Our customers inspect boat hulls, fish-farm nets and moorings, and today they have to send a diver down.
We want a small tethered underwater drone with a camera, and an electric reel for its tether, as a middle-priced set.

1. Volume is 2,000 sets a year. The maker is a metalworking and plastics shop that assembles by hand. It can't make metal-core circuit boards.
2. The drone works down to 100 m, in fresh and sea water, at -10 to 45 °C. The tether is 200 m long.
3. It moves and turns in every direction, and holds its place in a current of 1 m/s from ahead.
4. Left alone, it hangs level and almost neither sinks nor rises.
5. It runs for 3 hours on a charge while holding depth. Users swap the battery by hand, without tools and without exposing the electronics.
6. The live picture covers at least 80 degrees across its diagonal under water, with at least 3,500 lm of light.
7. It carries 1.5 kg of tools.
8. The drone fits in 450 x 300 x 220 mm with the tether's plug in place, and weighs at most 5 kg.
9. The reel fits in 360 x 220 x 310 mm with its cables unplugged, and weighs at most 6.5 kg with the tether.
10. Rough handling: a 150 N haul on the tether at the drone, 120 N on any one of the drone's handholds, and 160 N on the reel's handle.
11. The reel winds in 200 m within 5 minutes, ten times on a charge. It lets the tether run out freely, and can be wound by hand when its battery is flat.
12. The reel stands unheld on a deck while it winds in a free tether, and withstands rain and spray to IP65.
13. Our existing hand controller plugs into the reel. It has a four-pin M12 x 1 plug and talks over two wires.

**Design reasoning**

**What 100 m and 5 kg leave me**

At 100 m the water presses with 1 MPa. Everything dry except the lamps goes into one round hull, and the frame round it floods. To hover, the drone must displace its own mass, so with a 5 kg limit I aim at about 4.4 litres and 4.4 kg.

The hull is 118 mm across and of 6061 aluminium. Its thinnest wall is 1.6 mm, and the longest thin stretch, in the battery, is 89 mm. The usual thin-tube formula gives collapse at about 5.6 MPa, and hoop stress at depth is 1 x 59 / 1.6 = 37 MPa. Polycarbonate is about 30 times less stiff. For the same collapse pressure it needs 30^0.4 = 3.9 times the wall, over 6 mm, which is heavier and keeps the motor drivers' heat in.

**A battery that is the back of the hull**

If the cells shared the electronics' room, every swap would open its seals on a wet deck. I give the battery its own sealed capsule, which forms the stern half of the hull. It slides into a well in the port section and is held by two spring plungers, whose knobs can be parked in the open position for a swap. A ring on the dome pulls it out. A bulkhead stays behind and keeps the electronics shut. A keyed plug joins the halves, and a flat on each stem sets its poles level.

Twelve 18650 cells of 2.2 Ah give 12 x 3.7 x 2.2 = 97.7 Wh. They lie low in the capsule to help right the drone.

Turning the capsule from solid bar would start with 4.7 kg of metal. I have it spun from 4.76 mm sheet instead. Spinning may thin the sheet by 30 %, to 3.3 mm, so the capsule is turned outside and inside afterwards and its thinnest wall no longer depends on that thinning. The other large hull parts are turned from tube, plate or forged blanks. Each of the three spigot joints has two radial O-rings and the bulkhead has one, and their screws lie outside the rings.

**Eight fixed thrusters**

The obvious layout is four level thrusters at 45 degrees and four upright ones. With 15 N each, that gives 4 x 15 x 0.707 = 42 N ahead and 60 N up, because half of them idle in any one direction. I slant all eight instead, 40 degrees up or down and 28 degrees inward. Each then gives 0.68 of its thrust ahead, 0.64 vertically and 0.36 sideways: 81, 77 and 43 N in total. Nothing swivels, and turning about all three axes comes from the same motors.

Each thruster is a potted outrunner of 100 W that runs flooded on two plain bushes, so no shaft seal can leak. It turns a 55 mm propeller directly. Its rated 0.10 N m at 7,000 rpm is 73 W at the shaft. The 15 N is an estimate still to be tested. Total current is capped at 20 A, or 444 W, which leaves 55 W for each motor when all eight run, so the sums above are upper figures.

Ducts are moulded in glass-filled PP and propellers in glass-filled PBT, in two hands each. The motor's lead leaves through one wide hollow strut. Its 4.1 mm hole won't pass a plug, so the plug is wired on afterwards.

**Frame, trim and tools**

Two ASA shells with 2.5 mm walls carry four thrusters each. Four 6.35 mm aluminium rails run through lugs on the hull and tie the shells together, and four 8 mm side rods carry the grips. Tools screw to the lower rails. Even if one rail takes all 1.5 kg at mid-span, the stress across a screw hole is about 63 MPa.

The upper grips hold six foam floats and two lower ones a steel weight each. In the CAD model, the wired drone weighs 4.375 kg and displaces 4.39 litres, with its centre of mass 3 mm under its centre of buoyancy.

**Seeing**

A glass dome would keep the camera's full 152 degrees, but it has to be ground, and the lens must sit at its centre. Behind flat glass the view shrinks to 2 x asin(sin 76° / 1.33) = 94 degrees, which is enough. The bought disc is 5 mm thick over a 45 mm opening, and at depth it sees about 25 MPa, against some 120 for toughened glass.

Each of the two lamps has four LEDs of about 500 lm. Without metal-core boards, their heat goes through filled vias into a thick aluminium pod.

**The reel**

The drum has a 72 mm core and is 192 mm wide. Twelve layers of about 45 turns at a mean radius of 59 mm take 12 x 45 x 2π x 0.059 = 200 m. A reciprocating screw, driven by its own belt, moves a guide that lays the tether 4.24 mm a turn.

A gear motor fixed to the drum would be dragged round whenever the tether runs out. Mine has an electromagnetic clutch at its output, which is open without current. One toothed belt joins motor, drum and crank shaft. The motor's 0.6 N m doubles to 1.2 at the drum, of which I count on 1.15. A felt drag takes 0.16 N m and stops the drum overrunning. That leaves 0.99 / 0.08 = 12 N of pull on a full drum and 26 N on an empty one. At 138 rpm, 540 turns take 3.9 minutes. A wind uses about 2.4 Wh of the pack's 53.

The shafts run in sealed ball bearings between two moulded frames of glass-filled PP. The reel's board sits in a bay that the control panel closes on a foam gasket. The frames carry the machinery. The ASA housing is screwed to the bars between them, and carries the handle and the feet.

**Wiring and building**

The thruster sockets go into the hull first. Their pigtails are plugged into the driver board while it is held off the hull, then its tray is screwed down and the other boards are stacked on it. The hull is closed, and then rails, bow shell, side rods, stern shell and battery follow. Outside, each thruster has its own plug and can be changed without opening the hull. In the reel, the motor's plate slides 2.5 mm each way to tighten the belt, and is locked before the panels and housing go on. The tether is held by a swaged loop on the stern's hook, so its plug takes no pull.

**Check against the brief**

- **Volume, trade:** moulded plastics, turned metal and hand assembly suit 2,000 sets. Price isn't costed, and must be before release.
- **Depth:** met by calculation for the hull. The tube collapses at 5.6 MPa against 1, and the flat bulkhead, 5 mm thick over a radius of 44 mm, sees about 2 x 1.24 x (44 / 5)^2 = 192 MPa at the connector's hole, against a yield of 276. The bought sockets are rated to 20 bar, except the card port, whose rating is still open and must be had from its maker. Seals are to be pressure-tested, and a capsule spun undersize loses part of its margin, so each must be gauged before it is turned.
- **Temperature:** to be tested. In air the thrusters may run for 30 s at most.
- **Tether length:** met, 200 m.
- **Movement:** every direction is covered. Holding 1 m/s is to be tested, and missed with much tether across the current. The drone's own drag is about 500 x 0.27 x 0.165 = 22 N, but each metre of tether lying across the current adds some 500 x 1.2 x 0.004 = 2.4 N, so with the current capped, which leaves at most 81 x (55 / 73)^(2/3) = 67 N ahead, about 19 m of it uses up the rest. Is that enough for the buyer?
- **Trim:** met in fresh water by calculation for nominal parts only, with 4.39 - 4.375 = 0.015 kg of lift. A centre of mass 1 mm too far forward tilts the drone by atan(1 / 3) = 18 degrees, so the spread of the parts' masses must be worked out and the weights made adjustable. Missed in sea water, where it floats up with about 0.125 kg until longer weights are fitted; these aren't in the set yet.
- **Running time:** just missed. 97.7 Wh / 33 W is 2.96 h, before the cells age. It needs 10 A cells of 3 Ah: 12 x 3.7 x 3 / 33 = 4.0 h, and still 3.2 h when a fifth is lost to age. They are some 4 g heavier each, so the steel weights in the grips must be lighter. Over 100 Wh, airlines must approve the battery.
- **Battery swap:** met, with two knobs and a ring, while the bulkhead stays shut.
- **Picture, light:** 94 degrees, met. Light is 4,000 lm nominal, to be measured behind the glass.
- **Tools:** met by calculation for the rails, at 63 MPa against a yield of 276. A tool's weight in water isn't trimmed out, so the thrusters have to hold it up, which shortens the running time.
- **Drone:** 382 x 271 x 190 mm to the top of the tether's plug, and at most 4.5 kg, met.
- **Reel:** 320 x 194 x 279 mm, met as drawn; the guards may add 26 mm of width at most. The mass isn't shown yet: 5.9 kg with tether leaves 0.6, but the tether's 2.4 is an estimate, and guards, feet and crank come on top. All must be weighed.
- **Handling:** 150 N at a lever of 16 mm puts about 16 MPa in the hook's stem, whose section modulus is some 150 mm3, against a strength of about 40 MPa for ASA. 120 N in the middle of a grip puts about 60 x 78 / 21 = 220 MPa in the side rod at its pin hole, against a yield of 276. Near a grip's end it is up to 84 x 78 / 21 = 310 MPa if the sockets don't clamp the rod, so there the target is missed on paper. The 3 mm pins must become 2 mm ones, which leave 84 x 78 / 30 = 220 MPa. The reel's handle stays below 10 MPa. The plastic round all three and the grip of the tether's sleeve are to be tested.
- **Winding:** 3.9 minutes and some 20 winds, met by calculation. The tether runs out freely only while the reel is switched off, against a drag of about 2 N on a full drum and 4 N on an empty one. Hand winding is missed so far: the hub is there, but the loose crank must still be added to the set, with a spring that pushes it out when let go, because the motor turns the hub too.
- **Standing unheld:** to be tested, and doubtful with much tether out. A level pull of 5.9 x 9.81 x 62 / 228 = 16 N tips the full reel, and 9 N the empty one. The motor can pull harder, so a tilt switch cuts it at 8 degrees. For a hard haul someone must hold the handle. The feet on the tether's side must reach out 95 mm instead of 62, so that even the empty reel stands up to 9 x 95 / 62 = 14 N; whether a free tether pulls less is to be tested.
- **IP65:** to be tested. The drum itself turns in open windows that can catch fingers, so both need guards, with a tether slot that no finger gets through and whose lip is as round as the guide's shoe.
- **Controller:** the reel's socket is M12 x 1 with four pins, two of them for the pair. Whether the controller's pin order and signal match isn't shown, and must be asked of the buyer.

**Still to do**

The model that follows has none of these changes yet.

1. Before release: drum guards, reel feet, crank, grip pins, cells, and the weights for fresh and sea water, then weighing and costing.
2. Meanwhile: ask the buyer about the tether and the controller's pins and signal, and the card port's maker about its pressure rating.

design.py (build123d, millimetres) builds the pieces and their assembly, and ends with product, the parts list, where each made piece names the folder of its shop programs. Its other words: bodies: what moves as one, the first standing still; joins: how the copies of a body hold; joints: a tree, each at 0 in the pose drawn; couples: gears, screws, belts and cables; springs: their two ends; cables: drawn only; order: each copy with the way it comes from, and how far; show: about six seconds of the product at work; beside: lies by the product; yearly: how many are made in a year; spec: the ratings, loads, sizes and flows of such a product; drives: what moves each axis; tools: tool points with their payload; balances: it walks, flies, swims or balances; unit: two parts of one bought reducer or screw; harnesses: wires and cables with their ends, holds and runs, cut to length. Part 1 of 4:

FILE: design.py
"""Tethered eight-thruster inspection ROV with its electric tether reel."""
import functools
import math
from itertools import accumulate

from build123d import *


# The vehicle's pieces are built with X across, Y up and Z forward, from the middle of the thruster group.
SIDES = (1, -1)
QUARTERS = [(1, 1), (-1, 1), (-1, -1), (1, -1)]
DRAFT = 1
SLOPE = math.tan(math.radians(DRAFT))
WALL, ROOT_R = 2.5, 1  # shells and housings, and the round in their inside corners
PILOT = 2.35  # for a 2.9 thread-forming screw
CLEAR_M3 = 3.4
AXIS_HEIGHT = 81

# Hull
HULL_R = 59
HULL_T = 1.6  # between the seals
SEAL_BORE_R = 56  # H8 bore for 2 mm cords
SPIGOT, SPIGOT_R, SPIGOT_SCREW = 17, 55.95, 4.5
GROOVES, GROOVE_W, GLAND = (9.8, 13.9), 2.7, 1.55  # O-ring grooves from a spigot's shoulder
MOUTH_STEP, MOUTH_DEPTH, LEAD_IN = 0.6, 6.4, 1.6  # the screw holes lie in a wider mouth, which the O-rings pass untouched
PORT_R, PORT_AFT, PORT_FORE = 59.5, -39.5, 42.5
PORT_ROOM_R, PORT_BORE_R, PORT_LAND = 46, 44, -18  # the turned room inside, and the bulkhead's seal bore with its fore end
ROOM_FLAT, ROOM_TOP, ROOM_FLOOR, ROOM_CORNER = 48, 46.3, -15, 10  # it is milled out to a flat behind each pocket, so that the vehicle floats
WELL_R, WELL_FLOOR = 55, -24  # the well that takes the battery
POCKET_FORE, POCKET_FLOOR, POCKET_HALF, POCKET_AFT = 40.5, 52, 13, -20
TOP_FLOOR, TOP_HALF, TOP_AFT = 53, 22, -22
FLANKS = (45, 135, 225, 315)  # in the order of QUARTERS
SOCKET_Z = (23.5, -4.5)  # for the bow and the stern thrusters
TETHER_Z, TETHER_SCREW_X, CARD_Z, CARD_SCREW_X = -12, 12.7, 24.5, 18
SENSOR_Z, ACCESSORY_Z = 22, -5
NOTCH_X, NOTCH_W, NOTCH_DEPTH = 13, 9.5, 1.2  # in the aft rim, to lever the battery out
LUG_Z, LUG_LENGTH, LUG_R = -22, 8, 6.3
LOCK_Z = -33
BULKHEAD_SCREW_R, BULKHEAD_SCREWS = 50.8, [half + s * a for half in (90, 270) for s in SIDES for a in (27.5, 67.5)]  # between the pockets
POWER_R, POWER_FLAT, POWER_STEM, POWER_NUT = 8, 7.2, 10, 3  # the battery connector's M16 x 1 stems, each with a flat that clocks it
BULKHEAD_BACK, BULKHEAD_WEB = -27.5, -22.5
BARREL_FORE, NOSE_FACE = 116, 163
WINDOW_R, WINDOW_T, GASKET_T = 25, 5, 1
WINDOW_SEAT, APERTURE_R = NOSE_FACE - WINDOW_T - 0.8 * GASKET_T, 22.5
BEZEL_R, BEZEL_FACE, BEZEL_SCREW_R = 33.5, 170, 29.8

# Inside the main hull
TRAY_Z, TRAY_T, TRAY_R, TRAY_SCREW_R, TRAY_SCREWS = PORT_FORE + SPIGOT, 2.28, 55, 51, (0, 180, *FLANKS)
BOARD_T, PAD_T, STACK_R, WIRE_WAY_Y = 1.6, 0.5, 39, 37
DRIVER_R, DRIVER_Z = 44, TRAY_Z - PAD_T
CONTROL_R, CONTROL_Z = 45, TRAY_Z + TRAY_T + 30 + BOARD_T
CARRIER_Z, CARRIER_T, CAMERA_HOLES = CONTROL_Z + 30, 1.52, 28

# Battery
CAPSULE_MOUTH, DOME_START, DOME_TIP, DOME_KNUCKLE, DOME_FLAT, DOME_STEP = -42, -158, -200, 20, 9, 0.6
CAPSULE_SHEET, CAPSULE_T = 4.76, 3.3  # spinning thins the sheet by up to 30 %, and the outside is turned down to this wall
DOME_R, DOME_T = HULL_R - DOME_STEP, 3.5  # the wall grows toward the tip, which spinning thins least
LID_WEB, VALVE_Y = -36, 32
BOSS_R, BOSS_END, RING_Z, RING_R, RING_WIRE, RING_KNEE, RING_DROP = 6.3, -207.4, -204.2, 17, 3, 4.5, 12
CELL_R, CELL_LENGTH, CELL_FORE, CELL_PITCH, CELL_Y = 9.2, 65, -96, 20, -14.7  # six pairs of 18650 cells, set low so that they right the vehicle
PACK_POST_R, PACK_POSTS = 43, (30, 150, 270)
GUARD_Z = CAPSULE_MOUTH - 30 - BOARD_T  # underside of the protection board
HOLDER_T, HOLDER_Z = 3, (GUARD_Z - 30, GUARD_Z - 78)
STRIP_T, STRIP_W = 0.3, 11
KEEL_Z, KEEL_HALF, KEEL_Y, KEEL_SLOTS = (-122, CAPSULE_MOUTH), 10, -63, (-111, -93, -75, -57)

# Frame
RAIL_D, RAIL_X, RAIL_Y = 6.35, 26, 60.5
RAIL_AFT, RAIL_FORE = -128, 121.5
RAIL_HOLES = (-97, -55, -5, 22, 42, 80, 97)
DOG_D, DOG_LENGTH = 2, 1  # the point of an ISO 4028 M3 screw
ROD_D, ROD_X, ROD_Y, ROD_END = 7.938, 126.2, 42, 135.5
ROD_STRAIGHT, ROD_BEND_R, ROD_CRANK, ROD_SCREW_Z, ROD_SEAT_X = 68.5, 16, 52, 131.5, 132.9
ROD_SOCKET_R, CHAMFER = 6.5, 0.5
GRIP_X, GRIP_END, GRIP_HALF, GRIP_WALL = 100, 67.5, 11, 2
GRIP_TOP, GRIP_BELLY, GRIP_EAR, GRIP_EAR_R, GRIP_END_R = 19, -12, -21, 6, 4  # heights from the rod, and the rounds of ears and ends
GRIP_SCREWS = [(x, -7.6) for x in (-57, 0, 57)]
GRIP_PIN_Z, GRIP_PIN_Y, GRIP_PIN_D, GRIP_PIN_LENGTH = 51, -5.5, 3, 18  # cross pins that keep a grip from turning
GRIP_RIB, GRIP_RIB_T = 21.4, 1.4  # two ribs part the crown into three like bays
# Trim: with three floats in each upper grip and a weight in each lower one, the wired vehicle weighs 4.375 kg and displaces 4.39 l,
# and its centre of mass lies 3 mm straight under its centre of buoyancy: in fresh water it lies level and rises slowly.
# For sea water the weights are changed for longer ones that fill all three bays; those are left out
FLOAT_LENGTH, FLOAT_FOOT, FLOAT_PLAY, FLOAT_DRAFT = 41, -2.5, 0.2, 3
WEIGHT_D, WEIGHT_Y, WEIGHT_PIN_D, WEIGHT_PIN = 12.7, 10.5, 6, 3
GRIP_SLOTS, GRIP_SLOT_W = [(9, 23), (27, 40)], 3  # the grips flood and drain through their bellies
LEAD_D, GRIP_CLIP, GRIP_CLIP_HALF = 4, (57.5, -13.5, GRIP_HALF + 2), 6

# Thrusters
MOUTH = Vector(77, 55, 141)  # middle of a duct's outer mouth
TOE_IN, RISE = 28, 40
DUCT_R, DUCT_END_R, DUCT_LENGTH, THROAT_R, THROAT_Z = 30.2, 31.4, 47, 28.2, -9
DUCT_LUGS = [(45, 49, 122), (110, 68, 117)]  # where a duct's two lugs seat on the shell's bosses
LUG_T = 3
POD_R, POD_BASE, POD_TIP, POD_TIP_R, LEAD_Z = 13.5, -15, 10.5, 0.7, -12.5
POD_SCREW_R, POD_SCREWS, POD_WELL_D, POD_SEAT = 7.6, (30, 150, 270), 3.4, POD_BASE + 4
STRUTS = [(0, 3.6, 3.3, -3.5), (120, 1, 0.7, -3), (240, 1, 0.7, -3)]  # angle, half width at the throat and at the top, height of the top
STRUT_CLOCK = 23  # the wide strut is turned this far toward the hull
BASE_T, STATOR_Z, STATOR_R, TUBE_R = 4, (-20, -34), 9, 3.5
CAP_Z, CAP_SHOULDER, ROTOR_R, YOKE_R = (-34.85, -39.85), -37.85, 11.7, 10.7
SHAFT_R, CLIP_Z, SHAFT_TOP, PROP_SCREW_R, THRUST_WASHER_T = 1.5, -12.15, -10.5, 7, 1
PROP_R, PROP_PITCH, BLADE_Z = 27.5, 55, -28

# Shells
LOBE = [(0, 57, 4, 90), (14, 55.8, 4, 77), (28, 53.2, 4, 64), (41, 55.5, 4, 53), (52, 63.5, 5, 47), (63, 72.5, 6, 42), (77, 79, 7, 37), (92, 80.8, 8, 32),
        (107, 78, 8, 28), (121, 70, 7, 24), (130, 57, 6, 20), (132.7, 42, 5, 16), (129, 29, 4.5, 12), (121, 18.5, 4.5, 8), (113.5, 9.5, 4.5, 4),
        (111, 0, 4.5, 0)]  # a quarter of the outline: x, y, edge radius, and the angle at which its rib line leaves the nose
RIM = [(0, 144), (22, 138.5), (42, 127.3), (58, 117.5), (81, 101), (125, 70)]  # the skirt's free edge: y, z
CROWN, CROWN_ACROSS, CROWN_UP = 167, 33, (9, 13.5)  # the face drops 1 mm at these distances, inboard and at the lobes
RIB_HUB, RIB_RING_R, RIB_DEPTH = (86, 48), 35.3, 6.5  # in each lobe, ribs spread from this point and are crossed by a ring
RIB_SPOKES = {-75: 38, -45: 50, -26: 50, 12: 50, 36: 50, 55: 45, 75: 45, 95: 45, 115: 45, 230: 48}  # angle and reach
ARCH_R, ARCH_BACK, ARCH_FACE, ARCH_EDGE = 70.5, 118, 128, 2.8
COLLAR_R, COLLAR_BACK, COLLAR_FACE, COLLAR_DRAFT = 64.3, 125, 161, 2.4
LAMP_X, LAMP_LIP_R, LAMP_APERTURE_R, LAMP_BACK, LAMP_SHOULDER, LAMP_FLOOR, LAMP_FACE = 70, 10.8, 9, 137.5, 151, 149.5, 159
LAMP_R, LAMP_THREAD, LAMP_PITCH, LAMP_GLASS_D, LAMP_GLASS_T = 13, 24, 0.75, 23, 3  # the bezel that screws the glass down
LAMP_SCREW_SPAN, LAMP_POD_R, LAMP_ROOM_R, LAMP_FLAT, LAMP_BOARD_T = 17, 10.5, 8.5, 9.7, 0.8
LAMP_STRAP_Z, LAMP_STRAP_T = LAMP_SHOULDER - 1.2, 1.9  # the strap seats on its bosses and presses the pod home through a 1.5 mm O-ring

# The reel's pieces are built with X across, Y up from the floor and Z along the drum toward the crank.
REEL_HALF, REEL_FOOT, REEL_TOP, REEL_WIDE, REEL_NARROW = 148, 4, 279, 82, 71
DRUM, CRANK = (0, 102), (0, 231)
MOTOR, WINDER, GUIDE_ROD = (45, 208.5), (-44, 206.9), (-26, 232)
FLANGE_R, COIL_R, DRUM_HALF = 94.5, 82, 96
GUARD_R, GUARD_Y, GUARD_HALF, GUARD_TOP, GUARD_BLEND = 99.5, 99, 110, 108, 8
CORE_R = 36  # twelve layers, bedded into one another, hold the 200 m
DRUM_SCREW_R, TETHER_ENTRY, DRUM_GATE = 24, 15, (7, 13)
RECESS_X, RECESS_Y, RECESS_HALF, RECESS_BLEND, HANDLE_X, HANDLE_Y = 14, 232, 68, 1.5, 50, 257
HANDLE_SCREWS = [(54.5, 270), (62.5, 263.5)]
FRAME_Z, FRAME_DEPTH, BELT_Z, PANEL_BACK = 105, 8.5, 122, 142.6
BAR, BAR_SCREW_Z, BAR_Y = 7.938, 50, 248
WINDOWS = {1: (42, 182), -1: (GUARD_TOP - 4, BAR_Y - 5)}  # sill and head, on the handle's side and on the tether's
TOP_BARS = [(-54, BAR_Y), (RECESS_X - WALL - BAR / 2, BAR_Y)]
LOW_BARS = [(s * 50, REEL_FOOT + 50 * SLOPE + WALL + BAR / 2) for s in (-1, 1)]
PANEL_LEGS = [(-58, 40), (58, 40), (-35, 258), (45, 258)]
BAY_INSET, BAY_LIFT, BAY_GASKET = 9, 5, (5, 3)  # the wall round the electric bay, and the width and thickness of the foam that it squeezes by a third
GASKET_STOP_X, GASKET_STOP_Y = 35, (50, 140, 230)
BAY_POSTS = [(-60, 42), (60, 42), (-58, 150), (57, 183), (-40, 257), (40, 257)]
FOOT_X, FOOT_Z, FOOT_D, FOOT_HEIGHT = 52, 136, 20, 5
HUB_R, HUB_FACE, HUB_SQUARE, CRANK_END = 33.5, 155, 20, 142.5
TETHER_D, SLEEVE_PITCH = 4, 4.4
GUIDE_Z, GUIDE_TRAVEL, EYE, WINDER_LEAD = -52, DRUM_HALF - TETHER_D / 2, (-50, 228), 8
TEETH = {"drum": 60, "motor": 30, "crank": 30, "take-off": 18, "winder": 34}  # HTD 3M; the tether is laid at 4.24 mm a turn
REEL_BOARD, REEL_BOARD_HOLES = (40.5, 140), [(-17, -26), (17, 26)]
TILT_TRIP = 8  # the lean at which the board's tilt switch closes
SWITCH, KNOB, INDICATOR, LINK_SOCKET = (20, 250), (15, 205), (-15, 255), (30, 55)
SWITCH_TRAVEL, KNOB_TURN, KNOB_TAB = 2, 300, 7.8  # 16 mm push switch and potentiometer
SLIP_SCREWS, SLIP_LEAD, BATTERY_WAY = [(0, 82), (0, 122)], (15, 93), (-20, 261)
PACK_X, PACK_SIZE = -23.3, (46, 25, 150)  # the reel's battery: two 21700 cells abreast, and the third beside its protection board
SHELF_DROP, SHELF_LENGTH, STRAP_T = 10, 120, 1.21
REEL_CABLE_D, GROMMET_D = 5, 8


def polar(r, degrees):
    return r * math.cos(math.radians(degrees)), r * math.sin(math.radians(degrees))


def half_section(points):
    """A sketch of (radius, z) points, to be revolved about Z; a list among the points is an arc through them."""
    with BuildSketch(Plane.XZ) as section:
        with BuildLine():
            here = points[0]
            for step in [*points[1:], points[0]]:
                if isinstance(step, list):
                    ThreePointArc(here, *step)
                else:
                    Line(here, step)
                here = step[-1] if isinstance(step, list) else step
        make_face()
    return section.sketch


def peg(d, start, end, draft=0):
    """A round pin or hole of diameter d at start, which narrows toward end by the draft."""
    way = Vector(end) - Vector(start)
    if not draft:
        return Solid.make_cylinder(d / 2, way.length, Plane(start, z_dir=way))
    return Solid.make_cone(d / 2, d / 2 - way.length * math.tan(math.radians(draft)), way.length, Plane(start, z_dir=way))


def block(x0, x1, y0, y1, z0, z1):
    return Solid.make_box(abs(x1 - x0), abs(y1 - y0), abs(z1 - z0), Plane((min(x0, x1), min(y0, y1), min(z0, z1))))


def outline(points, plane=Plane.XY):
    """A closed wire through (x, y) or (x, y, corner radius)."""
    face = Face(Wire.make_polygon([p[:2] for p in points]))
    for p in points:
        if len(p) > 2:
            face = face.fillet_2d(p[2], [face.vertices().sort_by_distance((*p[:2], 0))[0]])
    return plane * face.outer_wire()


def tapered(x0, x1, y0, y1, z0, z1, r=0, draft=DRAFT):
    """A rib, pad or pocket that has these sizes at z0 and narrows toward z1."""
    wires = []
    for z, less in ((z0, 0), (z1, abs(z1 - z0) * math.tan(math.radians(draft)))):
        corner = (r - less,) if r else ()
        wires.append(outline([(x0 + less, y0 + less, *corner), (x1 - less, y0 + less, *corner), (x1 - less, y1 - less, *corner), (x0 + less, y1 - less, *corner)], Plane.XY.offset(z)))
    return Solid.make_loft(wires, True)


def round_topped(solid, r=ROOT_R):
    return solid.fillet(r, solid.faces().sort_by(Axis.Z)[-1].edges())


def thruster_plane(sx, sy):
    """A bow duct's frame: Z out of its mouth, X square to the hull's axis."""
    level, up = polar(1, RISE)
    forward, inward = polar(level, TOE_IN)
    axis = Vector(-sx * inward, sy * up, forward)
    return Plane((sx * MOUTH.X, sy * MOUTH.Y, MOUTH.Z), x_dir=axis.cross(Vector(0, 0, 1)), z_dir=axis)


def hole(at, along, d, depth, **more):
    """A drilled hole; with tap, d is the tap drill, and the thread is drawn at its major diameter."""
    return dict(at=[round(v, 3) for v in at], along=[round(v, 5) for v in along], d=d, depth=depth, **more)


def tapped(at, along, size, length, through=False, pitch=None):
    step = pitch or {1.6: 0.35, 2: 0.4, 2.5: 0.45, 3: 0.5, 4: 0.7}[size]
    return hole(at, along, round(size - step, 2), length + (4 if through else 2) * step, tap=size, tap_depth=length + 2 * step * through, pitch=step)


def radial(angle, r, z):
    """Place and direction of a hole that points at the axis."""
    return (*polar(r, angle), z), (*polar(-1, angle), 0)


def bores(holes):
    cutters = []
    for h in holes:
        r, mouth = h.get("ream", h["d"]) / 2, h.get("countersink", h.get("tap", h.get("ream", h["d"]))) / 2
        steps = [(mouth, h["tap_depth"]), (r, h["tap_depth"])] if "tap" in h else [(mouth, 0), (r, mouth - r)] if "countersink" in h else []
        section = half_section([(0, -0.5), (mouth, -0.5), *steps, (r, h["depth"]), (0, h["depth"] + 0.6 * r)])
        cutters.append(Plane(h["at"], z_dir=h["along"]) * Solid.revolve(section.face(), 360, Axis.Z))
    return cutters


# ---- Shells

def face_height(x, y):
    """The shells' face: a crown that rolls back over the lobes, blended into the round nose."""
    lobe = math.sin(math.pi / 2 * min(max(abs(x) - 35, 0) / 85, 1)) ** 2
    crown = CROWN - (x / CROWN_ACROSS) ** 2 - (y / (CROWN_UP[0] + lobe * (CROWN_UP[1] - CROWN_UP[0]))) ** 2
    nose = BEZEL_FACE + 2 - 41 * (max(math.hypot(x, y) - 20, 0) / 36) ** 3
    return crown + 6 * math.log1p(math.exp((nose - crown) / 6))


@functools.cache
def skin(inset=0.0):
    """The four-lobed body that both shells are cut from, or the room that lies inset inside it."""
    half = LOBE + [(x, -y, r, -a) for x, y, r, a in LOBE[-2::-1]]
    rows = half + [(-x, y, r, 180 - a) for x, y, r, a in half[-2:0:-1]]
    spokes = []
    for k, (x, y, r, angle) in enumerate(rows):
        before, after = rows[k - 1], rows[(k + 1) % len(rows)]
        out = Vector(before[1] - after[1], after[0] - before[0]).normalized()
        edge = Vector(x, y) - out * 0.2

        def normal(p):
            return Vector(face_height(p.X - 0.5, p.Y) - face_height(p.X + 0.5, p.Y), face_height(p.X, p.Y - 0.5) - face_height(p.X, p.Y + 0.5), 1).normalized()

        def under(p, depth):
            return Vector(p.X, p.Y, face_height(p.X, p.Y)) - normal(p) * depth

        brink = edge - out * (r - r * out.dot(normal(edge - out * (r / 3))))
        start, lead = Vector(polar(24, angle)), brink - out * (brink.length / 8)
        points = [under(start * (1 - t) ** 2 + lead * (2 * t * (1 - t)) + brink * t ** 2, inset) for t in (0.02, 0.06, 0.11, 0.17, 0.24, 0.32, 0.41, 0.51, 0.62, 0.73, 0.83, 0.92)]
        centre, side = under(brink, r), out + Vector(0, 0, 2 * SLOPE)
        points += [centre + (normal(brink) * (1 - t) + side * t).normalized() * (r - inset) for t in (0, 0.27, 0.5, 0.73, 1)]
        foot = points[-1]
        points += [foot + (out * (2 * SLOPE) - Vector(0, 0, 1)) * ((foot.Z - 92) * t) for t in (0.05, 0.13, 0.27, 0.55, 1)]
        spokes.append([Vector(start.X * 0.9, start.Y * 0.9, BEZEL_FACE + 4.5 - inset), *points])
    steps = [0, *accumulate(sum((s[k + 1] - s[k]).length for s in spokes) / len(spokes) for k in range(len(spokes[0]) - 1))]
    wires = [Wire([Edge.make_spline(spokes[k], parameters=steps)]) for k in range(-5, len(half) + 5)]
    side = Shell.make_loft(wires).face().split(Plane.YZ)
    sides = Shell([side, side.mirror(Plane.YZ)])
    ends = [Face(Wire(sides.edges().group_by(Axis.Z, tol_digits=2)[k])) for k in (0, -1)]
    return Solid(Shell([*sides.faces(), *ends])).fix()


def behind_rim(lift=0.0, facets=0):
    """All that lies aft of the skirt's free edge, or of so many flats along it."""
    edge = [Vector(-180, -y, z + lift) for y, z in RIM[:0:-1]] + [Vector(-180, y, z + lift) for y, z in RIM]
    back = Wire.make_polygon([edge[-1], (-180, edge[-1].Y, 40), (-180, edge[0].Y, 40), edge[0]], close=False)
    rim = Edge.make_spline(edge)
    if facets:
        rim = Wire.make_polygon([rim @ (k / facets) for k in range(facets + 1)], close=False)
    return Solid.extrude(Face(Wire([*rim.edges(), *back.edges()])), (360, 0, 0))


def duct_opening(sx, sy, grow=0.0):
    return thruster_plane(sx, sy) * peg(2 * (DUCT_R + grow) + 1, (0, 0, -32), (0, 0, 20), -0.6)


def waist_window(sx):
    """The three-cornered window between two lobes, which opens toward the face, and the bevel round it."""
    def edge(g, plane):
        corners = [(93.5 - 3 * g, 0, 0.9), (102, 3 + g, 6), (107 + g, 12 + 3 * g, 0.9), (105.5 + g, 0, 12), (107 + g, -12 - 3 * g, 0.9), (102, -3 - g, 6)]
        return outline([(sx * x, y, r) for x, y, r in corners], plane)

    throat = edge(0.2, Plane((-sx * 100, 0, 0)))
    bevel = Solid.make_loft([throat, Pos(0, 0, 3) * throat.offset_2d(2.4)], True)
    return [Solid.make_loft([edge(0, Plane.XY.offset(135)), edge(30 * SLOPE, Plane.XY.offset(165))], True), Pos(sx * 100, 0, face_height(100, 0) - 1) * Rot(0, sx * 12, 0) * bevel]


def shell_rib(start, stop):
    return tapered(start, stop, -0.9, 0.9, 164, 100, draft=0.5)


@functools.cache
def lobed_shell():
    """What both shells share: skin, skirt, ribs, the sockets for four side rods, and the openings and bosses for four ducts."""
    ring = half_section([(RIB_RING_R + s * half, z) for s, half, z in ((-1, 0.9, 164), (1, 0.9, 164), (1, 0.3, 100), (-1, 0.3, 100))]).face()
    lobe = [Solid.revolve(ring, 111, Axis.Z).rotate(Axis.Z, -75), *(shell_rib(22, reach).rotate(Axis.Z, angle) for angle, reach in RIB_SPOKES.items())]
    with BuildPart() as ribs:
        with Locations(RIB_HUB):
            add(lobe)
        mirror(about=Plane.YZ)
        mirror(about=Plane.XZ)
        add(Pos(0, 0, -RIB_DEPTH) * skin(), mode=Mode.SUBTRACT)
        for sx, sy in QUARTERS:
            for x, y, z in DUCT_LUGS:
                add(peg(6, (sx * x, sy * y, z), (sx * x, sy * y, 150), -0.6))
            add(Pos(sx * ROD_X, sy * ROD_Y) * (peg(2 * ROD_SOCKET_R, (0, 0, 120), (0, 0, 150), -0.6) - peg(ROD_D - 1, (0, 0, ROD_END), (0, 0, 151), DRAFT)))
        add(skin(WALL / 2), mode=Mode.INTERSECT)
    with BuildPart() as shell:
        add(skin())
        add(skin(WALL), mode=Mode.SUBTRACT)
        add(ribs.part)
        add(behind_rim(), mode=Mode.SUBTRACT)
        add([duct_opening(*q) for q in QUARTERS], mode=Mode.SUBTRACT)
        add([peg(ROD_D + 0.1, (sx * ROD_X, sy * ROD_Y, ROD_END + CHAMFER), (sx * ROD_X, sy * ROD_Y, 118), -0.6) for sx, sy in QUARTERS], mode=Mode.SUBTRACT)
        add([peg(PILOT + 0.08, (sx * x, sy * y, z - 1), (sx * x, sy * y, z + 8), 0.6) for sx, sy in QUARTERS for x, y, z in DUCT_LUGS], mode=Mode.SUBTRACT)
    return shell.part


def rod_screw_holes():
    """Each screw crosses both walls of its socket, and so pins the rod against turning."""
    return [hole((sx * ROD_SEAT_X, sy * ROD_Y, ROD_SCREW_Z), (-sx, 0, 0), 3.2, ROD_SEAT_X - ROD_X + ROD_SOCKET_R + 1) for sx, sy in QUARTERS]


def arch(inset=0.0, back=ARCH_BACK):
    """The round plate behind the nose that takes the four rails."""
    return round_topped(peg(2 * (ARCH_R - inset), (0, 0, ARCH_FACE - inset), (0, 0, back), -2), max(ARCH_EDGE - inset, ROOT_R))


def lamp_opening():
    """A lamp's seat, its lip and the dish in front of it."""
    points = [(0, 150), (LAMP_R + 0.25, 150), (LAMP_R + 0.1, LAMP_FACE), (LAMP_LIP_R, LAMP_FACE), (LAMP_LIP_R + 0.05, LAMP_FACE + 0.9), (LAMP_LIP_R + 11.7, 172), (0, 172)]
    return Solid.revolve(half_section(points).face(), 360, Axis.Z)


def make_bow_shell(drilled=True):
    with BuildPart() as room:  # the arch is hollowed right through the skirt, and only the ducts' bosses are left standing
        add(arch(WALL, 100))
        x, y, _ = DUCT_LUGS[0]
        add([peg(7.5, (sx * x, sy * y, 99), (sx * x, sy * y, ARCH_FACE)) for sx, sy in QUARTERS], mode=Mode.SUBTRACT)
    with BuildPart() as lamp_seats:
        for sx in SIDES:
            x = sx * LAMP_X
            add(peg(2 * LAMP_R + 4, (x, 0, LAMP_FACE - 5), (x, 0, 172), -20))
            for s in SIDES:
                add(peg(5.8, (x, s * LAMP_SCREW_SPAN, LAMP_STRAP_Z), (x, s * LAMP_SCREW_SPAN, 170), -0.6))
        add(skin(WALL / 2), mode=Mode.INTERSECT)
    with BuildPart() as shell:
        add(lobed_shell())
        add(arch() - skin(WALL / 2))
        add(room.part, mode=Mode.SUBTRACT)
        add([peg(8.6, (sx * RAIL_X, sy * RAIL_Y, ARCH_BACK - 1), (sx * RAIL_X, sy * RAIL_Y, ARCH_FACE - 2), -1) for sx, sy in QUARTERS])
        add(lamp_seats.part)
        cuts = [peg(2 * BEZEL_R + 0.5, (0, 0, 160), (0, 0, 180), -1)]
        for sx in SIDES:
            cuts += [*waist_window(sx), Pos(sx * LAMP_X, 0) * lamp_opening()]
            cuts += [peg(PILOT + 0.08, (sx * LAMP_X, s * LAMP_SCREW_SPAN, LAMP_STRAP_Z - 1), (sx * LAMP_X, s * LAMP_SCREW_SPAN, LAMP_STRAP_Z + 8.2), 0.6) for s in SIDES]
        for sx, sy in QUARTERS:
            x, y = sx * RAIL_X, sy * RAIL_Y
            cuts += [peg(RAIL_D + 0.15, (x, y, RAIL_FORE), (x, y, 115), -1), peg(CLEAR_M3, (x, y, RAIL_FORE), (x, y, RAIL_FORE + 3)), peg(6, (x, y, RAIL_FORE + 3), (x, y, 130), -1)]
        add(cuts, mode=Mode.SUBTRACT)
        if drilled:
            add(bores(rod_screw_holes()), mode=Mode.SUBTRACT)
    return shell.part


def collar(inset=0.0, back=COLLAR_BACK, face=COLLAR_FACE):
    """The cone round the battery opening."""
    return peg(2 * (COLLAR_R - inset + (COLLAR_BACK - back) * math.tan(math.radians(COLLAR_DRAFT))), (0, 0, back), (0, 0, face), COLLAR_DRAFT)


def keel_way(grow=0.0, face=170):
    """The channel in the collar that leads the battery's guide."""
    return tapered(-KEEL_HALF - 1.2 - grow, KEEL_HALF + 1.2 + grow, KEEL_Y - 1.2 - grow, -50, 120, face, 2)


def tether_hook():
    """A crowned T on a flared stem, hollowed from aft and braced there by two ribs."""
    wires, back = [], COLLAR_BACK + 12
    for z, g in ((COLLAR_BACK, 0), (back, 12 * SLOPE)):
        half = [(10.5 - g, 61.5), (5 - g, 67, 7), (5 - g, 83.3 + g, 1.2), (11 + g, 83.3 + g, 1.2), (11 + g, 77 + g), (13.5 - g, 77 + g, 1.5), (13.5 - g, 88.4 - g, 4.5)]
        wires.append(outline([*half, (0, 90 - g, 30), *[(-x, *rest) for x, *rest in half[::-1]]], Plane.XY.offset(z)))
    brace = [outline([(-half, 62), (half, 62), (half, y), (-half, y)], Plane.XY.offset(z)) for half, y, z in ((0.95, 76, back - 1), (0.8, 63, back + 7))]
    top, floor = back + 1, COLLAR_BACK + 3
    with BuildPart() as hook:
        add(Solid.make_loft(wires, True))
        with GridLocations(7, 0, 2, 1):
            add(Solid.make_loft(brace, True))
        add([tapered(-2.3, 2.3, 64.6, 81.5, top, floor, 1), tapered(-9.5, -1, 85, 87.3, top, floor, 0.8), tapered(1, 9.5, 85, 87.3, top, floor, 0.8)], mode=Mode.SUBTRACT)
        add(peg(36, (0, 70, back + 20.7), (0, 100, back + 13.7)), mode=Mode.SUBTRACT)
    return hook.part


def make_stern_shell(drilled=True):
    with BuildPart() as ring:
        add(collar())
        fillet(ring.edges().sort_by(Axis.Z)[-1], 1.2)
        add([peg(10, (sx * RAIL_X, sy * RAIL_Y, COLLAR_BACK), (sx * RAIL_X, sy * RAIL_Y, COLLAR_BACK + 10), 1) for sx, sy in QUARTERS])
        add(tether_hook())
        for sx in SIDES:  # lugs for the stern cover's latch
            add(Rot(-90, 0, 0) * tapered(sx * 18 - 2, sx * 18 + 2, -158.5, -150, 58, 66, 1))
        add(tapered(-19.5, 19.5, -72, -56, COLLAR_FACE - 5.5, COLLAR_FACE - 2, 2))  # and its hinge plate
        add([tapered(sx * 15.3 - 2, sx * 15.3 + 2, -69.5, -63, COLLAR_FACE, COLLAR_FACE - 6) for sx in SIDES], mode=Mode.SUBTRACT)
        add(tapered(-KEEL_HALF - 3.3, KEEL_HALF + 3.3, KEEL_Y - 3.3, -56, COLLAR_BACK, COLLAR_FACE - 2, 3))
        add(tapered(-5, 5, -69.7, -58, COLLAR_FACE + 1, COLLAR_FACE - 5.5, 4.5), mode=Mode.SUBTRACT)
        add([skin(WALL / 2), *(duct_opening(*q) for q in QUARTERS)], mode=Mode.SUBTRACT)
    with BuildPart() as waist:  # the grid of ribs runs on between the lobes
        add([Pos(0, s * 6.5) * shell_rib(58, 115) for s in SIDES] + [Pos(x, 0) * Rot(0, 0, 90) * shell_rib(-half, half) for x, half in ((72, 22), (86, 22), (100, 15.7))])
        mirror(about=Plane.YZ)
        add(Pos(0, 0, 0.5 - RIB_DEPTH) * skin(), mode=Mode.SUBTRACT)
        add(skin(WALL / 2), mode=Mode.INTERSECT)
    with BuildPart() as shell:
        add(lobed_shell())
        add(block(-39, 39, -70, 70, 90, COLLAR_BACK), mode=Mode.SUBTRACT)
        add([ring.part, waist.part])
        add(collar(3, 110, 176), mode=Mode.SUBTRACT)
        cuts = [keel_way()]
        for sx, sy in QUARTERS:
            x, y = sx * RAIL_X, sy * RAIL_Y
            cuts += [peg(RAIL_D + 0.15, (x, y, -RAIL_AFT), (x, y, 120), -1), peg(CLEAR_M3, (x, y, -RAIL_AFT), (x, y, 3 - RAIL_AFT)), peg(5.9, (x, y, 3 - RAIL_AFT), (x, y, 165), -0.6)]
        add(cuts, mode=Mode.SUBTRACT)
        if drilled:
            add(bores(rod_screw_holes()), mode=Mode.SUBTRACT)
    return shell.part


# ---- Main hull

REGISTER_R = SPIGOT_R + MOUTH_STEP


def spigot(shoulder, way):
    """A hull spigot from its shoulder to its tip: the register that takes the screws, two O-ring grooves and a lead-in."""
    root, register = SEAL_BORE_R - GLAND, MOUTH_DEPTH - 0.2
    points = [(REGISTER_R, 0), (REGISTER_R, register), (SPIGOT_R, register + LEAD_IN)]
    for g in GROOVES:
        points += relief(SPIGOT_R, root, g - GROOVE_W / 2, g + GROOVE_W / 2)
    return [(r, shoulder + way * z) for r, z in points + [(SPIGOT_R, SPIGOT - 1), (SPIGOT_R - 0.5, SPIGOT)]]


def seal_mouth(rim, way):
    """The bore that takes a spigot, from its rim to the end of the 20 degree lead-in."""
    r = SEAL_BORE_R + MOUTH_STEP
    return [(r + 0.3, rim), (r, rim + way * 0.3), (r, rim + way * MOUTH_DEPTH), (SEAL_BORE_R, rim + way * (MOUTH_DEPTH + LEAD_IN))]


def relief(r, root, z0, z1):
    """A recess in a bore or on a shaft."""
    return [(r, z0), (root, z0), (root, z1), (r, z1)]


PORT_SECTION = [(WELL_R + 0.6, PORT_AFT), (PORT_R - 0.4, PORT_AFT), (PORT_R, PORT_AFT + 0.4), (PORT_R, PORT_FORE - 0.4), (PORT_R - 0.4, PORT_FORE), *spigot(PORT_FORE, 1),
                (PORT_ROOM_R, TRAY_Z), (PORT_ROOM_R, PORT_LAND + 0.4), (PORT_ROOM_R - 0.4, PORT_LAND), (PORT_BORE_R, PORT_LAND),
                (PORT_BORE_R, WELL_FLOOR + 0.8), (PORT_BORE_R + 0.4, WELL_FLOOR), (WELL_R, WELL_FLOOR), (WELL_R, PORT_AFT + 1)]
# angle, floor, half width, aft end, radius of the aft corners
POCKETS = [(90, TOP_FLOOR, TOP_HALF, TOP_AFT, 12)] + [(a, POCKET_FLOOR, POCKET_HALF, POCKET_AFT, POCKET_HALF - 0.5) for a in (0, 180, 270, *FLANKS)]
POCKET_CORNER = 5
RAILS = [(sx * RAIL_X, sy * RAIL_Y) for sx, sy in QUARTERS]
RAIL_ANGLES = [math.degrees(math.atan2(y, x)) for x, y in RAILS]
RAIL_R = math.hypot(RAIL_X, RAIL_Y)
PORT_HOLES = [
    *[tapped(*radial(a, POCKET_FLOOR, z), 10, 6, True, 1) for a in FLANKS for z in SOCKET_Z],
    *[tapped(*radial(270, POCKET_FLOOR, z), 10, 6, True, 1) for z in (SENSOR_Z, ACCESSORY_Z)],
    *[tapped(*radial(a, POCKET_FLOOR, SOCKET_Z[0]), 10, 6, True, 1) for a in (0, 180)],
    hole(*radial(90, TOP_FLOOR, TETHER_Z), 11, 10), hole(*radial(90, TOP_FLOOR, CARD_Z), 18, 10),
    *[tapped((s * x, TOP_FLOOR, z), (0, -1, 0), 2.5, 3.8) for s in SIDES for x, z in ((TETHER_SCREW_X, TETHER_Z), (CARD_SCREW_X, CARD_Z))],
    *[tapped(*radial(a, PORT_R, LOCK_Z), 8, 5, True, 1) for a in (0, 180)],
    *[tapped(*radial(a, REGISTER_R, PORT_FORE + SPIGOT_SCREW), 3, 4.5) for a in (0, 180)],
    *[tapped((*polar(BULKHEAD_SCREW_R, a), WELL_FLOOR), (0, 0, 1), 3, 5.5) for a in BULKHEAD_SCREWS],
    *[tapped((*polar(TRAY_SCREW_R, a), TRAY_Z), (0, 0, -1), 3, 6.6) for a in TRAY_SCREWS],
    *[hole((x, y, LUG_Z - LUG_LENGTH / 2), (0, 0, 1), 6.5, LUG_LENGTH + 1, countersink=7.5) for x, y in RAILS],
    *[hole((sx * RAIL_X, sy * (RAIL_Y + LUG_R), LUG_Z), (0, -sy, 0), 2.5, 6, tap=3, tap_depth=4.6) for sx, sy in QUARTERS]]


def rail_lugs():
    """The four ribs of the extruded tube, of which the rail lugs are left."""
    with BuildSketch() as profile:
        for a in RAIL_ANGLES:
            with Locations(polar(RAIL_R - 5, a)):
                SlotCenterToCenter(10, 2 * LUG_R, rotation=a)
        Circle(WELL_R + 2, mode=Mode.SUBTRACT)
    return profile.sketch


def port_room():
    with BuildSketch() as room:
        RegularPolygon(ROOM_FLAT, 8, major_radius=False, rotation=22.5)
        split(bisect_by=Plane.XZ.offset(-ROOM_TOP))
        fillet(room.vertices(), ROOM_CORNER)
    return room.sketch


def make_port_section():
    with BuildPart() as port:
        revolve(half_section(PORT_SECTION), Axis.Z)
        extrude(Pos(0, 0, LUG_Z - LUG_LENGTH / 2) * rail_lugs(), LUG_LENGTH)
        extrude(Pos(0, 0, ROOM_FLOOR) * port_room(), TRAY_Z - ROOM_FLOOR, dir=(0, 0, 1), mode=Mode.SUBTRACT)
        for angle, floor, half, aft, r in POCKETS:
            plane = Plane(polar(floor, angle), x_dir=(0, 0, 1), z_dir=polar(1, angle))
            pocket = outline([(aft, -half, r), (POCKET_FORE, -half, POCKET_CORNER), (POCKET_FORE, half, POCKET_CORNER), (aft, half, r)], plane)
            extrude(Face(pocket), PORT_R - floor + 0.2, dir=plane.z_dir, mode=Mode.SUBTRACT)
        with Locations(*[(s * NOTCH_X, WELL_R, PORT_AFT) for s in SIDES]):
            Box(NOTCH_W, 16, 2 * NOTCH_DEPTH, mode=Mode.SUBTRACT)
        add(bores(PORT_HOLES), mode=Mode.SUBTRACT)
    return port.part


def sunk(angle, z, r=HULL_R):
    """A countersunk hole for an ISO 10642 M3 screw in the hull's skin."""
    return hole(*radial(angle, r, z), CLEAR_M3, 5, countersink=6.9)


BARREL_RELIEF = relief(SEAL_BORE_R, HULL_R - HULL_T, BARREL_FORE - SPIGOT, TRAY_Z)
BARREL_SECTION = [(HULL_R - 0.3, PORT_FORE), (HULL_R, PORT_FORE + 0.3), (HULL_R, BARREL_FORE - 0.3), (HULL_R - 0.3, BARREL_FORE),
                  *seal_mouth(BARREL_FORE, -1), *BARREL_RELIEF, *seal_mouth(PORT_FORE, 1)[::-1]]
BARREL_SCREWS = [(a, z) for z in (PORT_FORE + SPIGOT_SCREW, BARREL_FORE - SPIGOT_SCREW) for a in (0, 180)]
BARREL_HOLES = [sunk(a, z) for a, z in BARREL_SCREWS]


def make_barrel():
    with BuildPart() as barrel:
        revolve(half_section(BARREL_SECTION), Axis.Z)
        add(bores(BARREL_HOLES), mode=Mode.SUBTRACT)
    return barrel.part


NOSE_RELIEF = relief(49.5, 53.3, 120, BARREL_FORE - 1.8)
NOSE_SECTION = [(52.5, BARREL_FORE - SPIGOT), *spigot(BARREL_FORE, -1)[::-1], (HULL_R, BARREL_FORE), (HULL_R, 119), (51, 124), (48, 143), (39, 160), (BEZEL_R + 0.5, NOSE_FACE),
                (WINDOW_R + 1.15, NOSE_FACE), (WINDOW_R + 1.15, NOSE_FACE - 2), (WINDOW_R + 0.1, NOSE_FACE - 2), (WINDOW_R + 0.1, WINDOW_SEAT),
                (APERTURE_R, WINDOW_SEAT), (APERTURE_R, 155.5), (39.1, 155.5), (46, 142.4), (49.1, 122.6), (49.5, 121), *NOSE_RELIEF, (49.5, BARREL_FORE - 7), (52.5, BARREL_FORE - 8)]
BEZEL_SCREWS = [polar(BEZEL_SCREW_R, a) for a in FLANKS]
NOSE_HOLES = [*[tapped(*radial(a, REGISTER_R, BARREL_FORE - SPIGOT_SCREW), 3, 4.4) for a in (0, 180)], *[tapped((x, y, NOSE_FACE), (0, 0, -1), 2, 4.5) for x, y in BEZEL_SCREWS]]


def make_nose():
    with BuildPart() as nose:
        revolve(half_section(NOSE_SECTION), Axis.Z)
        add(bores(NOSE_HOLES), mode=Mode.SUBTRACT)
    return nose.part


def make_window_gasket():
    with BuildPart() as gasket:
        with BuildSketch():
            Circle(WINDOW_R)
            Circle(APERTURE_R, mode=Mode.SUBTRACT)
        extrude(amount=GASKET_T)
    return gasket.part


BEZEL_SECTION = [(23, NOSE_FACE), (BEZEL_R, NOSE_FACE), (BEZEL_R, BEZEL_FACE - 0.5), (BEZEL_R - 0.5, BEZEL_FACE), (BEZEL_R - 3, BEZEL_FACE), (27.2, NOSE_FACE + 1.5), (23, NOSE_FACE + 1.2)]
BEZEL_SEAT, BEZEL_POCKET_D = NOSE_FACE + 2.5, 4.4


def make_bezel():
    with BuildPart() as bezel:
        revolve(half_section(BEZEL_SECTION), Axis.Z)
        with Locations(*[(x, y, BEZEL_FACE) for x, y in BEZEL_SCREWS]):
            CounterBoreHole(1.2, BEZEL_POCKET_D / 2, BEZEL_FACE - BEZEL_SEAT)
    return bezel.part


BULKHEAD_GROOVE = WELL_FLOOR + 2.4
BULKHEAD_SECTION = [(0, BULKHEAD_BACK), (WELL_R - 0.2, BULKHEAD_BACK), (WELL_R - 0.2, WELL_FLOOR), (PORT_BORE_R - 0.05, WELL_FLOOR),
                    (PORT_BORE_R - 0.05, BULKHEAD_GROOVE - GROOVE_W / 2), (PORT_BORE_R - GLAND, BULKHEAD_GROOVE - GROOVE_W / 2),
                    (PORT_BORE_R - GLAND, BULKHEAD_GROOVE + GROOVE_W / 2), (PORT_BORE_R - 0.05, BULKHEAD_GROOVE + GROOVE_W / 2),
                    (PORT_BORE_R - 0.05, WELL_FLOOR + 4.7), (PORT_BORE_R - 0.4, WELL_FLOOR + 5.3), (40, WELL_FLOOR + 5.3), (39, BULKHEAD_WEB), (0, BULKHEAD_WEB)]
BULKHEAD_HOLES = [hole((*polar(BULKHEAD_SCREW_R, a), BULKHEAD_BACK), (0, 0, 1), CLEAR_M3, 5, countersink=6.7) for a in BULKHEAD_SCREWS]


def power_hole():
    """The D-shaped hole, flat uppermost, that sets the poles of a half of the battery connector level."""
    with BuildSketch() as keyed:
        Circle(POWER_R + 0.1)
        split(bisect_by=Plane.XZ.offset(-POWER_FLAT - 0.05))
        fillet(keyed.vertices().group_by(Axis.Y)[-1], 2.5)
    return keyed.sketch


def make_bulkhead():
    with BuildPart() as bulkhead:
        revolve(half_section(BULKHEAD_SECTION), Axis.Z)
        extrude(Pos(0, 0, BULKHEAD_BACK) * power_hole(), BULKHEAD_WEB - BULKHEAD_BACK, dir=(0, 0, 1), mode=Mode.SUBTRACT)
        add(bores(BULKHEAD_HOLES), mode=Mode.SUBTRACT)
    return bulkhead.part


STACK = [polar(STACK_R, a) for a in FLANKS]


def stack_plate(r, window=False):
    """A disc of the board stack, with its four post holes and the ways for wires at top and bottom."""
    with BuildSketch() as plate:
        Circle(r)
        with Locations(*STACK):
            Circle(1.6, mode=Mode.SUBTRACT)
        with Locations((0, WIRE_WAY_Y + 2), (0, -WIRE_WAY_Y - 2)):
            RectangleRounded(13, 16, 3, mode=Mode.SUBTRACT)
        if window:
            Circle(26.5, mode=Mode.SUBTRACT)
    return plate.sketch


def make_board_tray():
    with BuildPart() as tray:
        extrude(stack_plate(TRAY_R, True), TRAY_T)
        with Locations(*[polar(TRAY_SCREW_R, a) for a in TRAY_SCREWS]):
            Hole(CLEAR_M3 / 2)
    return tray.part


def make_thermal_pad():
    with BuildPart() as pad:
        extrude(stack_plate(DRIVER_R, True), PAD_T)
    return pad.part


def make_driver_board():
    with BuildPart() as board:
        extrude(stack_plate(DRIVER_R), BOARD_T)
    return board.part


def make_control_board():
    with BuildPart() as board:
        with BuildSketch():
            Circle(CONTROL_R)
            with Locations(*STACK):
                Circle(1.6, mode=Mode.SUBTRACT)
        extrude(amount=BOARD_T)
    return board.part


def make_camera_carrier():
    with BuildPart() as carrier:
        with BuildSketch():
            Circle(STACK_R + 4.5)
            with Locations(*STACK):
                Circle(CLEAR_M3 / 2, mode=Mode.SUBTRACT)
            with GridLocations(CAMERA_HOLES, CAMERA_HOLES, 2, 2):
                Circle(1.2, mode=Mode.SUBTRACT)
            RectangleRounded(20, 14, 3, mode=Mode.SUBTRACT)
            with PolarLocations(STACK_R, 4):
                Circle(21, mode=Mode.SUBTRACT)
        extrude(amount=CARRIER_T)
    return carrier.part


def make_lens_mask():
    with BuildPart() as mask:
        with BuildSketch():
            Circle(22)
            Circle(7.1, mode=Mode.SUBTRACT)
        extrude(amount=1)
    return mask.part


CARD_BORE_R, CARD_NECK, CARD_GROOVE = 11.75, 4, (10.6, 1.2, 3.2)  # the cap's plain bore slides over an O-ring in the port's neck
CARD_CAP_MOUTH = [(CARD_BORE_R + 0.4, 0), (CARD_BORE_R, 1), (CARD_BORE_R, CARD_NECK + 0.2)]
CARD_CAP_SECTION = [(0, 17), (12.8, 17), (13.5, 16.3), (13.5, 0), *CARD_CAP_MOUTH, (11, CARD_NECK + 0.2), (11, 10.5), (11.2, 10.5), (11.2, 13.5), (10.5, 13.5), (10.5, 14.5), (0, 14.5)]  # M22 x 1


def make_card_cap():
    with BuildPart() as cap:
        revolve(half_section(CARD_CAP_SECTION), Axis.Z)
    return cap.part


LAMP_LAND = LAMP_FACE - 1 - LAMP_GLASS_T
LAMP_GLAND = LAMP_LAND - 1.15  # the glass seats on the land, and squeezes the 1.5 mm O-ring round it by 23 %
LAMP_SECTION = [(0, LAMP_BACK), (LAMP_POD_R - 0.4, LAMP_BACK), (LAMP_POD_R, LAMP_BACK + 0.4), (LAMP_POD_R, LAMP_SHOULDER), (LAMP_THREAD / 2, LAMP_SHOULDER), (LAMP_THREAD / 2, LAMP_GLAND - 0.3),
                (LAMP_THREAD / 2 - 0.3, LAMP_GLAND), (9.55, LAMP_GLAND), (9.55, LAMP_LAND), (LAMP_ROOM_R, LAMP_LAND), (LAMP_ROOM_R, LAMP_FLOOR), (0, LAMP_FLOOR)]
LAMP_LEAD_D, LAMP_LEAD_R, PENETRATOR_STEM = 3, 4.9, 5  # the lead comes in through an M6 x 0.75 penetrator beside the LED's seat
LAMP_HOLES = [hole((0, -LAMP_LEAD_R, LAMP_BACK), (0, 0, 1), 5.2, LAMP_FLOOR - LAMP_BACK + 0.5, tap=6, tap_depth=PENETRATOR_STEM + 1.5, pitch=0.75)]


def make_lamp_pod():
    with BuildPart() as pod:
        revolve(half_section(LAMP_SECTION), Axis.Z)
        add(bores(LAMP_HOLES), mode=Mode.SUBTRACT)
        add(block(-6, 6, LAMP_FLAT, LAMP_R, LAMP_BACK, LAMP_SHOULDER), mode=Mode.SUBTRACT)  # keys the pod in its strap
    return pod.part


LAMP_BORE_R, LAMP_MOUTH = LAMP_GLASS_D / 2 + 0.1, LAMP_SHOULDER - 0.3
LAMP_RELIEF = [(LAMP_THREAD / 2 + 0.1, z) for z in (LAMP_LAND + 0.8, LAMP_LAND - 0.8)]
LAMP_BEZEL_SECTION = [(LAMP_THREAD / 2, LAMP_MOUTH), (LAMP_R, LAMP_MOUTH), (LAMP_R, LAMP_FACE - 0.3), (LAMP_R - 0.3, LAMP_FACE), (LAMP_APERTURE_R, LAMP_FACE), (LAMP_APERTURE_R, LAMP_LAND + LAMP_GLASS_T),
                      (LAMP_BORE_R, LAMP_LAND + LAMP_GLASS_T), (LAMP_BORE_R, LAMP_RELIEF[0][1]), *LAMP_RELIEF, (LAMP_THREAD / 2, LAMP_RELIEF[1][1])]

def make_lamp_bezel():
    with BuildPart() as bezel:
        revolve(half_section(LAMP_BEZEL_SECTION), Axis.Z)
    return bezel.part


def make_lamp_board():
    with BuildPart() as board:
        with BuildSketch():
            Circle(LAMP_ROOM_R - 0.2)
        extrude(amount=LAMP_BOARD_T)
    return board.part


REFLECTOR_R, REFLECTOR_SKIRT_R, REFLECTOR_EYE_R = LAMP_ROOM_R - 0.05, 7.7, 4.25
REFLECTOR_FOOT, REFLECTOR_ROOF, REFLECTOR_RIM = LAMP_FLOOR + LAMP_BOARD_T, LAMP_FLOOR + LAMP_BOARD_T + 1.4, LAMP_LAND - 0.05
REFLECTOR_SECTION = [(REFLECTOR_SKIRT_R, REFLECTOR_FOOT), (REFLECTOR_R, REFLECTOR_FOOT), (REFLECTOR_R, REFLECTOR_RIM), (REFLECTOR_R - 0.5, REFLECTOR_RIM),
                     (REFLECTOR_EYE_R, REFLECTOR_ROOF + 0.3), (REFLECTOR_EYE_R, REFLECTOR_ROOF), (REFLECTOR_SKIRT_R, REFLECTOR_ROOF)]


def make_lamp_reflector():
    """A bright cone round the LEDs. Its skirt stands on the board's rim, so that the glass keeps the board on its seat."""
    with BuildPart() as reflector:
        revolve(half_section(REFLECTOR_SECTION), Axis.Z)
    return reflector.part


def make_lamp_strap():
    with BuildPart() as strap:
        with BuildSketch():
            Circle(LAMP_POD_R + 2.7)
            SlotCenterToCenter(2 * LAMP_SCREW_SPAN, 7.5, rotation=90)
            Circle(LAMP_POD_R + 0.2, mode=Mode.SUBTRACT)
            with Locations((LAMP_FLAT + 1.15, 0)):
                Rectangle(2, 10)
            with GridLocations(0, 2 * LAMP_SCREW_SPAN, 1, 2):
                Circle(1.6, mode=Mode.SUBTRACT)
        extrude(amount=LAMP_STRAP_T)
    return strap.part


# ---- Battery

LID_SECTION = [(0, LID_WEB), (51, LID_WEB), (51, BULKHEAD_BACK - 0.5), (WELL_R - 1, BULKHEAD_BACK - 0.5), (WELL_R - 0.1, BULKHEAD_BACK - 1.5), (WELL_R - 0.1, PORT_AFT), (HULL_R, PORT_AFT),
               (HULL_R, CAPSULE_MOUTH), *spigot(CAPSULE_MOUTH, -1), (52.5, CAPSULE_MOUTH - SPIGOT), (52.5, CAPSULE_MOUTH - 8), (49.5, CAPSULE_MOUTH - 7), (49.5, CAPSULE_MOUTH), (0, CAPSULE_MOUTH)]
CAPSULE_SCREWS = [(a, CAPSULE_MOUTH - SPIGOT_SCREW) for a in (0, 180)]
KEEL_SCREW = (270, CAPSULE_MOUTH - SPIGOT_SCREW)  # sets the keel on the lid, outside the seals; its hollow back lines it up
CAPSULE_HOLES = [*(sunk(a, z) for a, z in CAPSULE_SCREWS), hole(*radial(KEEL_SCREW[0], HULL_R, KEEL_SCREW[1]), CLEAR_M3, 5)]
POSTS = [polar(PACK_POST_R, a) for a in PACK_POSTS]
LID_HOLES = [tapped((0, VALVE_Y, LID_WEB), (0, 0, -1), 10, 6, True, 1), *[tapped(*radial(a, REGISTER_R, z), 3, 4.4) for a, z in (*CAPSULE_SCREWS, KEEL_SCREW)],
             *[hole(*radial(a, WELL_R - 0.1, LOCK_Z), 4.5, 6, countersink=5.7) for a in (0, 180)], *[hole((x, y, CAPSULE_MOUTH), (0, 0, 1), 2.5, 4.4, tap=3, tap_depth=3.6) for x, y in POSTS]]


def make_battery_lid():
    with BuildPart() as lid:
        revolve(half_section(LID_SECTION), Axis.Z)
        extrude(Pos(0, 0, CAPSULE_MOUTH) * power_hole(), LID_WEB - CAPSULE_MOUTH, dir=(0, 0, 1), mode=Mode.SUBTRACT)
        add(bores(LID_HOLES), mode=Mode.SUBTRACT)
    return lid.part


def dome_arc(turned):
    """Centre and radius of the dome's crown or knuckle."""
    across, down = DOME_R - DOME_KNUCKLE - DOME_FLAT, DOME_START - DOME_TIP - DOME_KNUCKLE
    crown = DOME_KNUCKLE + (across ** 2 + down ** 2) / (2 * down)
    return (DOME_FLAT, DOME_TIP + crown, crown) if turned <= DOME_BLEND else (DOME_R - DOME_KNUCKLE, DOME_START, DOME_KNUCKLE)


def dome_point(inset, turned):
    """The point of the capsule's dome at which its skin has turned so many degrees from the tip."""
    r, z, radius = dome_arc(turned)
    aft, out = polar(radius - inset, turned)
    return r + out, z - aft


def dome_inside(turned):
    wall = CAPSULE_T - DOME_STEP
    r, z = dome_point(wall, turned)
    return r, z + DOME_T - wall


DOME_BLEND = 2 * math.degrees(math.atan2(DOME_START - DOME_TIP - DOME_KNUCKLE, DOME_R - DOME_KNUCKLE - DOME_FLAT))
DOME_RIM = DOME_BLEND + 1.5  # where the barrel's rim stands out round the dome
CAPSULE_SEAT = [*seal_mouth(CAPSULE_MOUTH, -1), (SEAL_BORE_R, CAPSULE_MOUTH - SPIGOT - 1), (HULL_R - CAPSULE_T, CAPSULE_MOUTH - SPIGOT - 2)]
CAPSULE_RELIEF = relief(HULL_R - CAPSULE_T, HULL_R - HULL_T, CAPSULE_MOUTH - SPIGOT - 3, HOLDER_Z[1] + 1)  # the land behind it steadies the aft cell holder
STUD_R, STUD_ROOT = 4, DOME_TIP + 9


def make_battery_capsule():
    knuckle = (DOME_BLEND + 90) / 2
    with BuildPart() as capsule:
        revolve(half_section([(STUD_R + 0.1, DOME_TIP), dome_point(0, 0), [dome_point(0, DOME_BLEND / 2), dome_point(0, DOME_BLEND)],
                              dome_point(-DOME_STEP, DOME_RIM), [dome_point(-DOME_STEP, knuckle), dome_point(-DOME_STEP, 90)],
                              (HULL_R, CAPSULE_MOUTH), *CAPSULE_SEAT, *CAPSULE_RELIEF, dome_inside(90), [dome_inside(knuckle), dome_inside(DOME_BLEND)],
                              [dome_inside(DOME_BLEND / 2), dome_inside(0)], (STUD_R + 0.1, DOME_TIP + DOME_T)]), Axis.Z)
        add(bores(CAPSULE_HOLES), mode=Mode.SUBTRACT)
    return capsule.part


KEEL_SLOT = (11, 4, 2.5)  # length, width, depth
KEEL_HOLES = [sunk(*KEEL_SCREW, -KEEL_Y)]


def keel_profile():
    with BuildSketch() as profile:
        Polygon((-KEEL_HALF, -55), (-KEEL_HALF, KEEL_Y + 1.5), (1.5 - KEEL_HALF, KEEL_Y), (KEEL_HALF - 1.5, KEEL_Y), (KEEL_HALF, KEEL_Y + 1.5), (KEEL_HALF, -55), align=None)
        Circle(HULL_R + 0.03, mode=Mode.SUBTRACT)
    return profile.sketch


def make_battery_guide():
    with BuildPart() as keel:
        extrude(Pos(0, 0, KEEL_Z[0]) * keel_profile(), KEEL_Z[1] - KEEL_Z[0], dir=(0, 0, 1))
        with BuildSketch(Plane.XZ.offset(-KEEL_Y)):
            with Locations(*[(0, z) for z in KEEL_SLOTS]):
                SlotOverall(*KEEL_SLOT[:2], rotation=90)
        extrude(amount=-KEEL_SLOT[2], mode=Mode.SUBTRACT)
        add(bores(KEEL_HOLES), mode=Mode.SUBTRACT)
    return keel.part


STUD_TIP, STUD_SLOT = BOSS_END + 1.5, RING_WIRE + 0.4  # the ring's ends lie in a slot across the tip, which the boss shuts
STUD_SECTION = [(0, STUD_TIP), (BOSS_R, STUD_TIP), (BOSS_R, DOME_TIP - 2.2), (7, DOME_TIP - 1.5), (7, DOME_TIP), (STUD_R, DOME_TIP), (STUD_R, STUD_ROOT - CHAMFER), (STUD_R - CHAMFER, STUD_ROOT), (0, STUD_ROOT)]
STUD_HOLES = [tapped((0, 0, STUD_TIP + STUD_SLOT), (0, 0, 1), 3, 8)]


def make_ring_stud():
    """Its foot is welded to the dome all round, and its thread is blind."""
    with BuildPart() as stud:
        revolve(half_section(STUD_SECTION), Axis.Z)
        with Locations((0, 0, STUD_TIP)):
            Box(3 * BOSS_R, STUD_SLOT, 2 * STUD_SLOT, mode=Mode.SUBTRACT)
        add(bores(STUD_HOLES), mode=Mode.SUBTRACT)
    return stud.part


BOSS_SECTION = [(CLEAR_M3 / 2, BOSS_END), (BOSS_R - 0.6, BOSS_END), (BOSS_R, BOSS_END + 0.6), (BOSS_R, STUD_TIP), (CLEAR_M3 / 2, STUD_TIP)]


def make_ring_boss():
    with BuildPart() as boss:
        revolve(half_section(BOSS_SECTION), Axis.Z)
    return boss.part
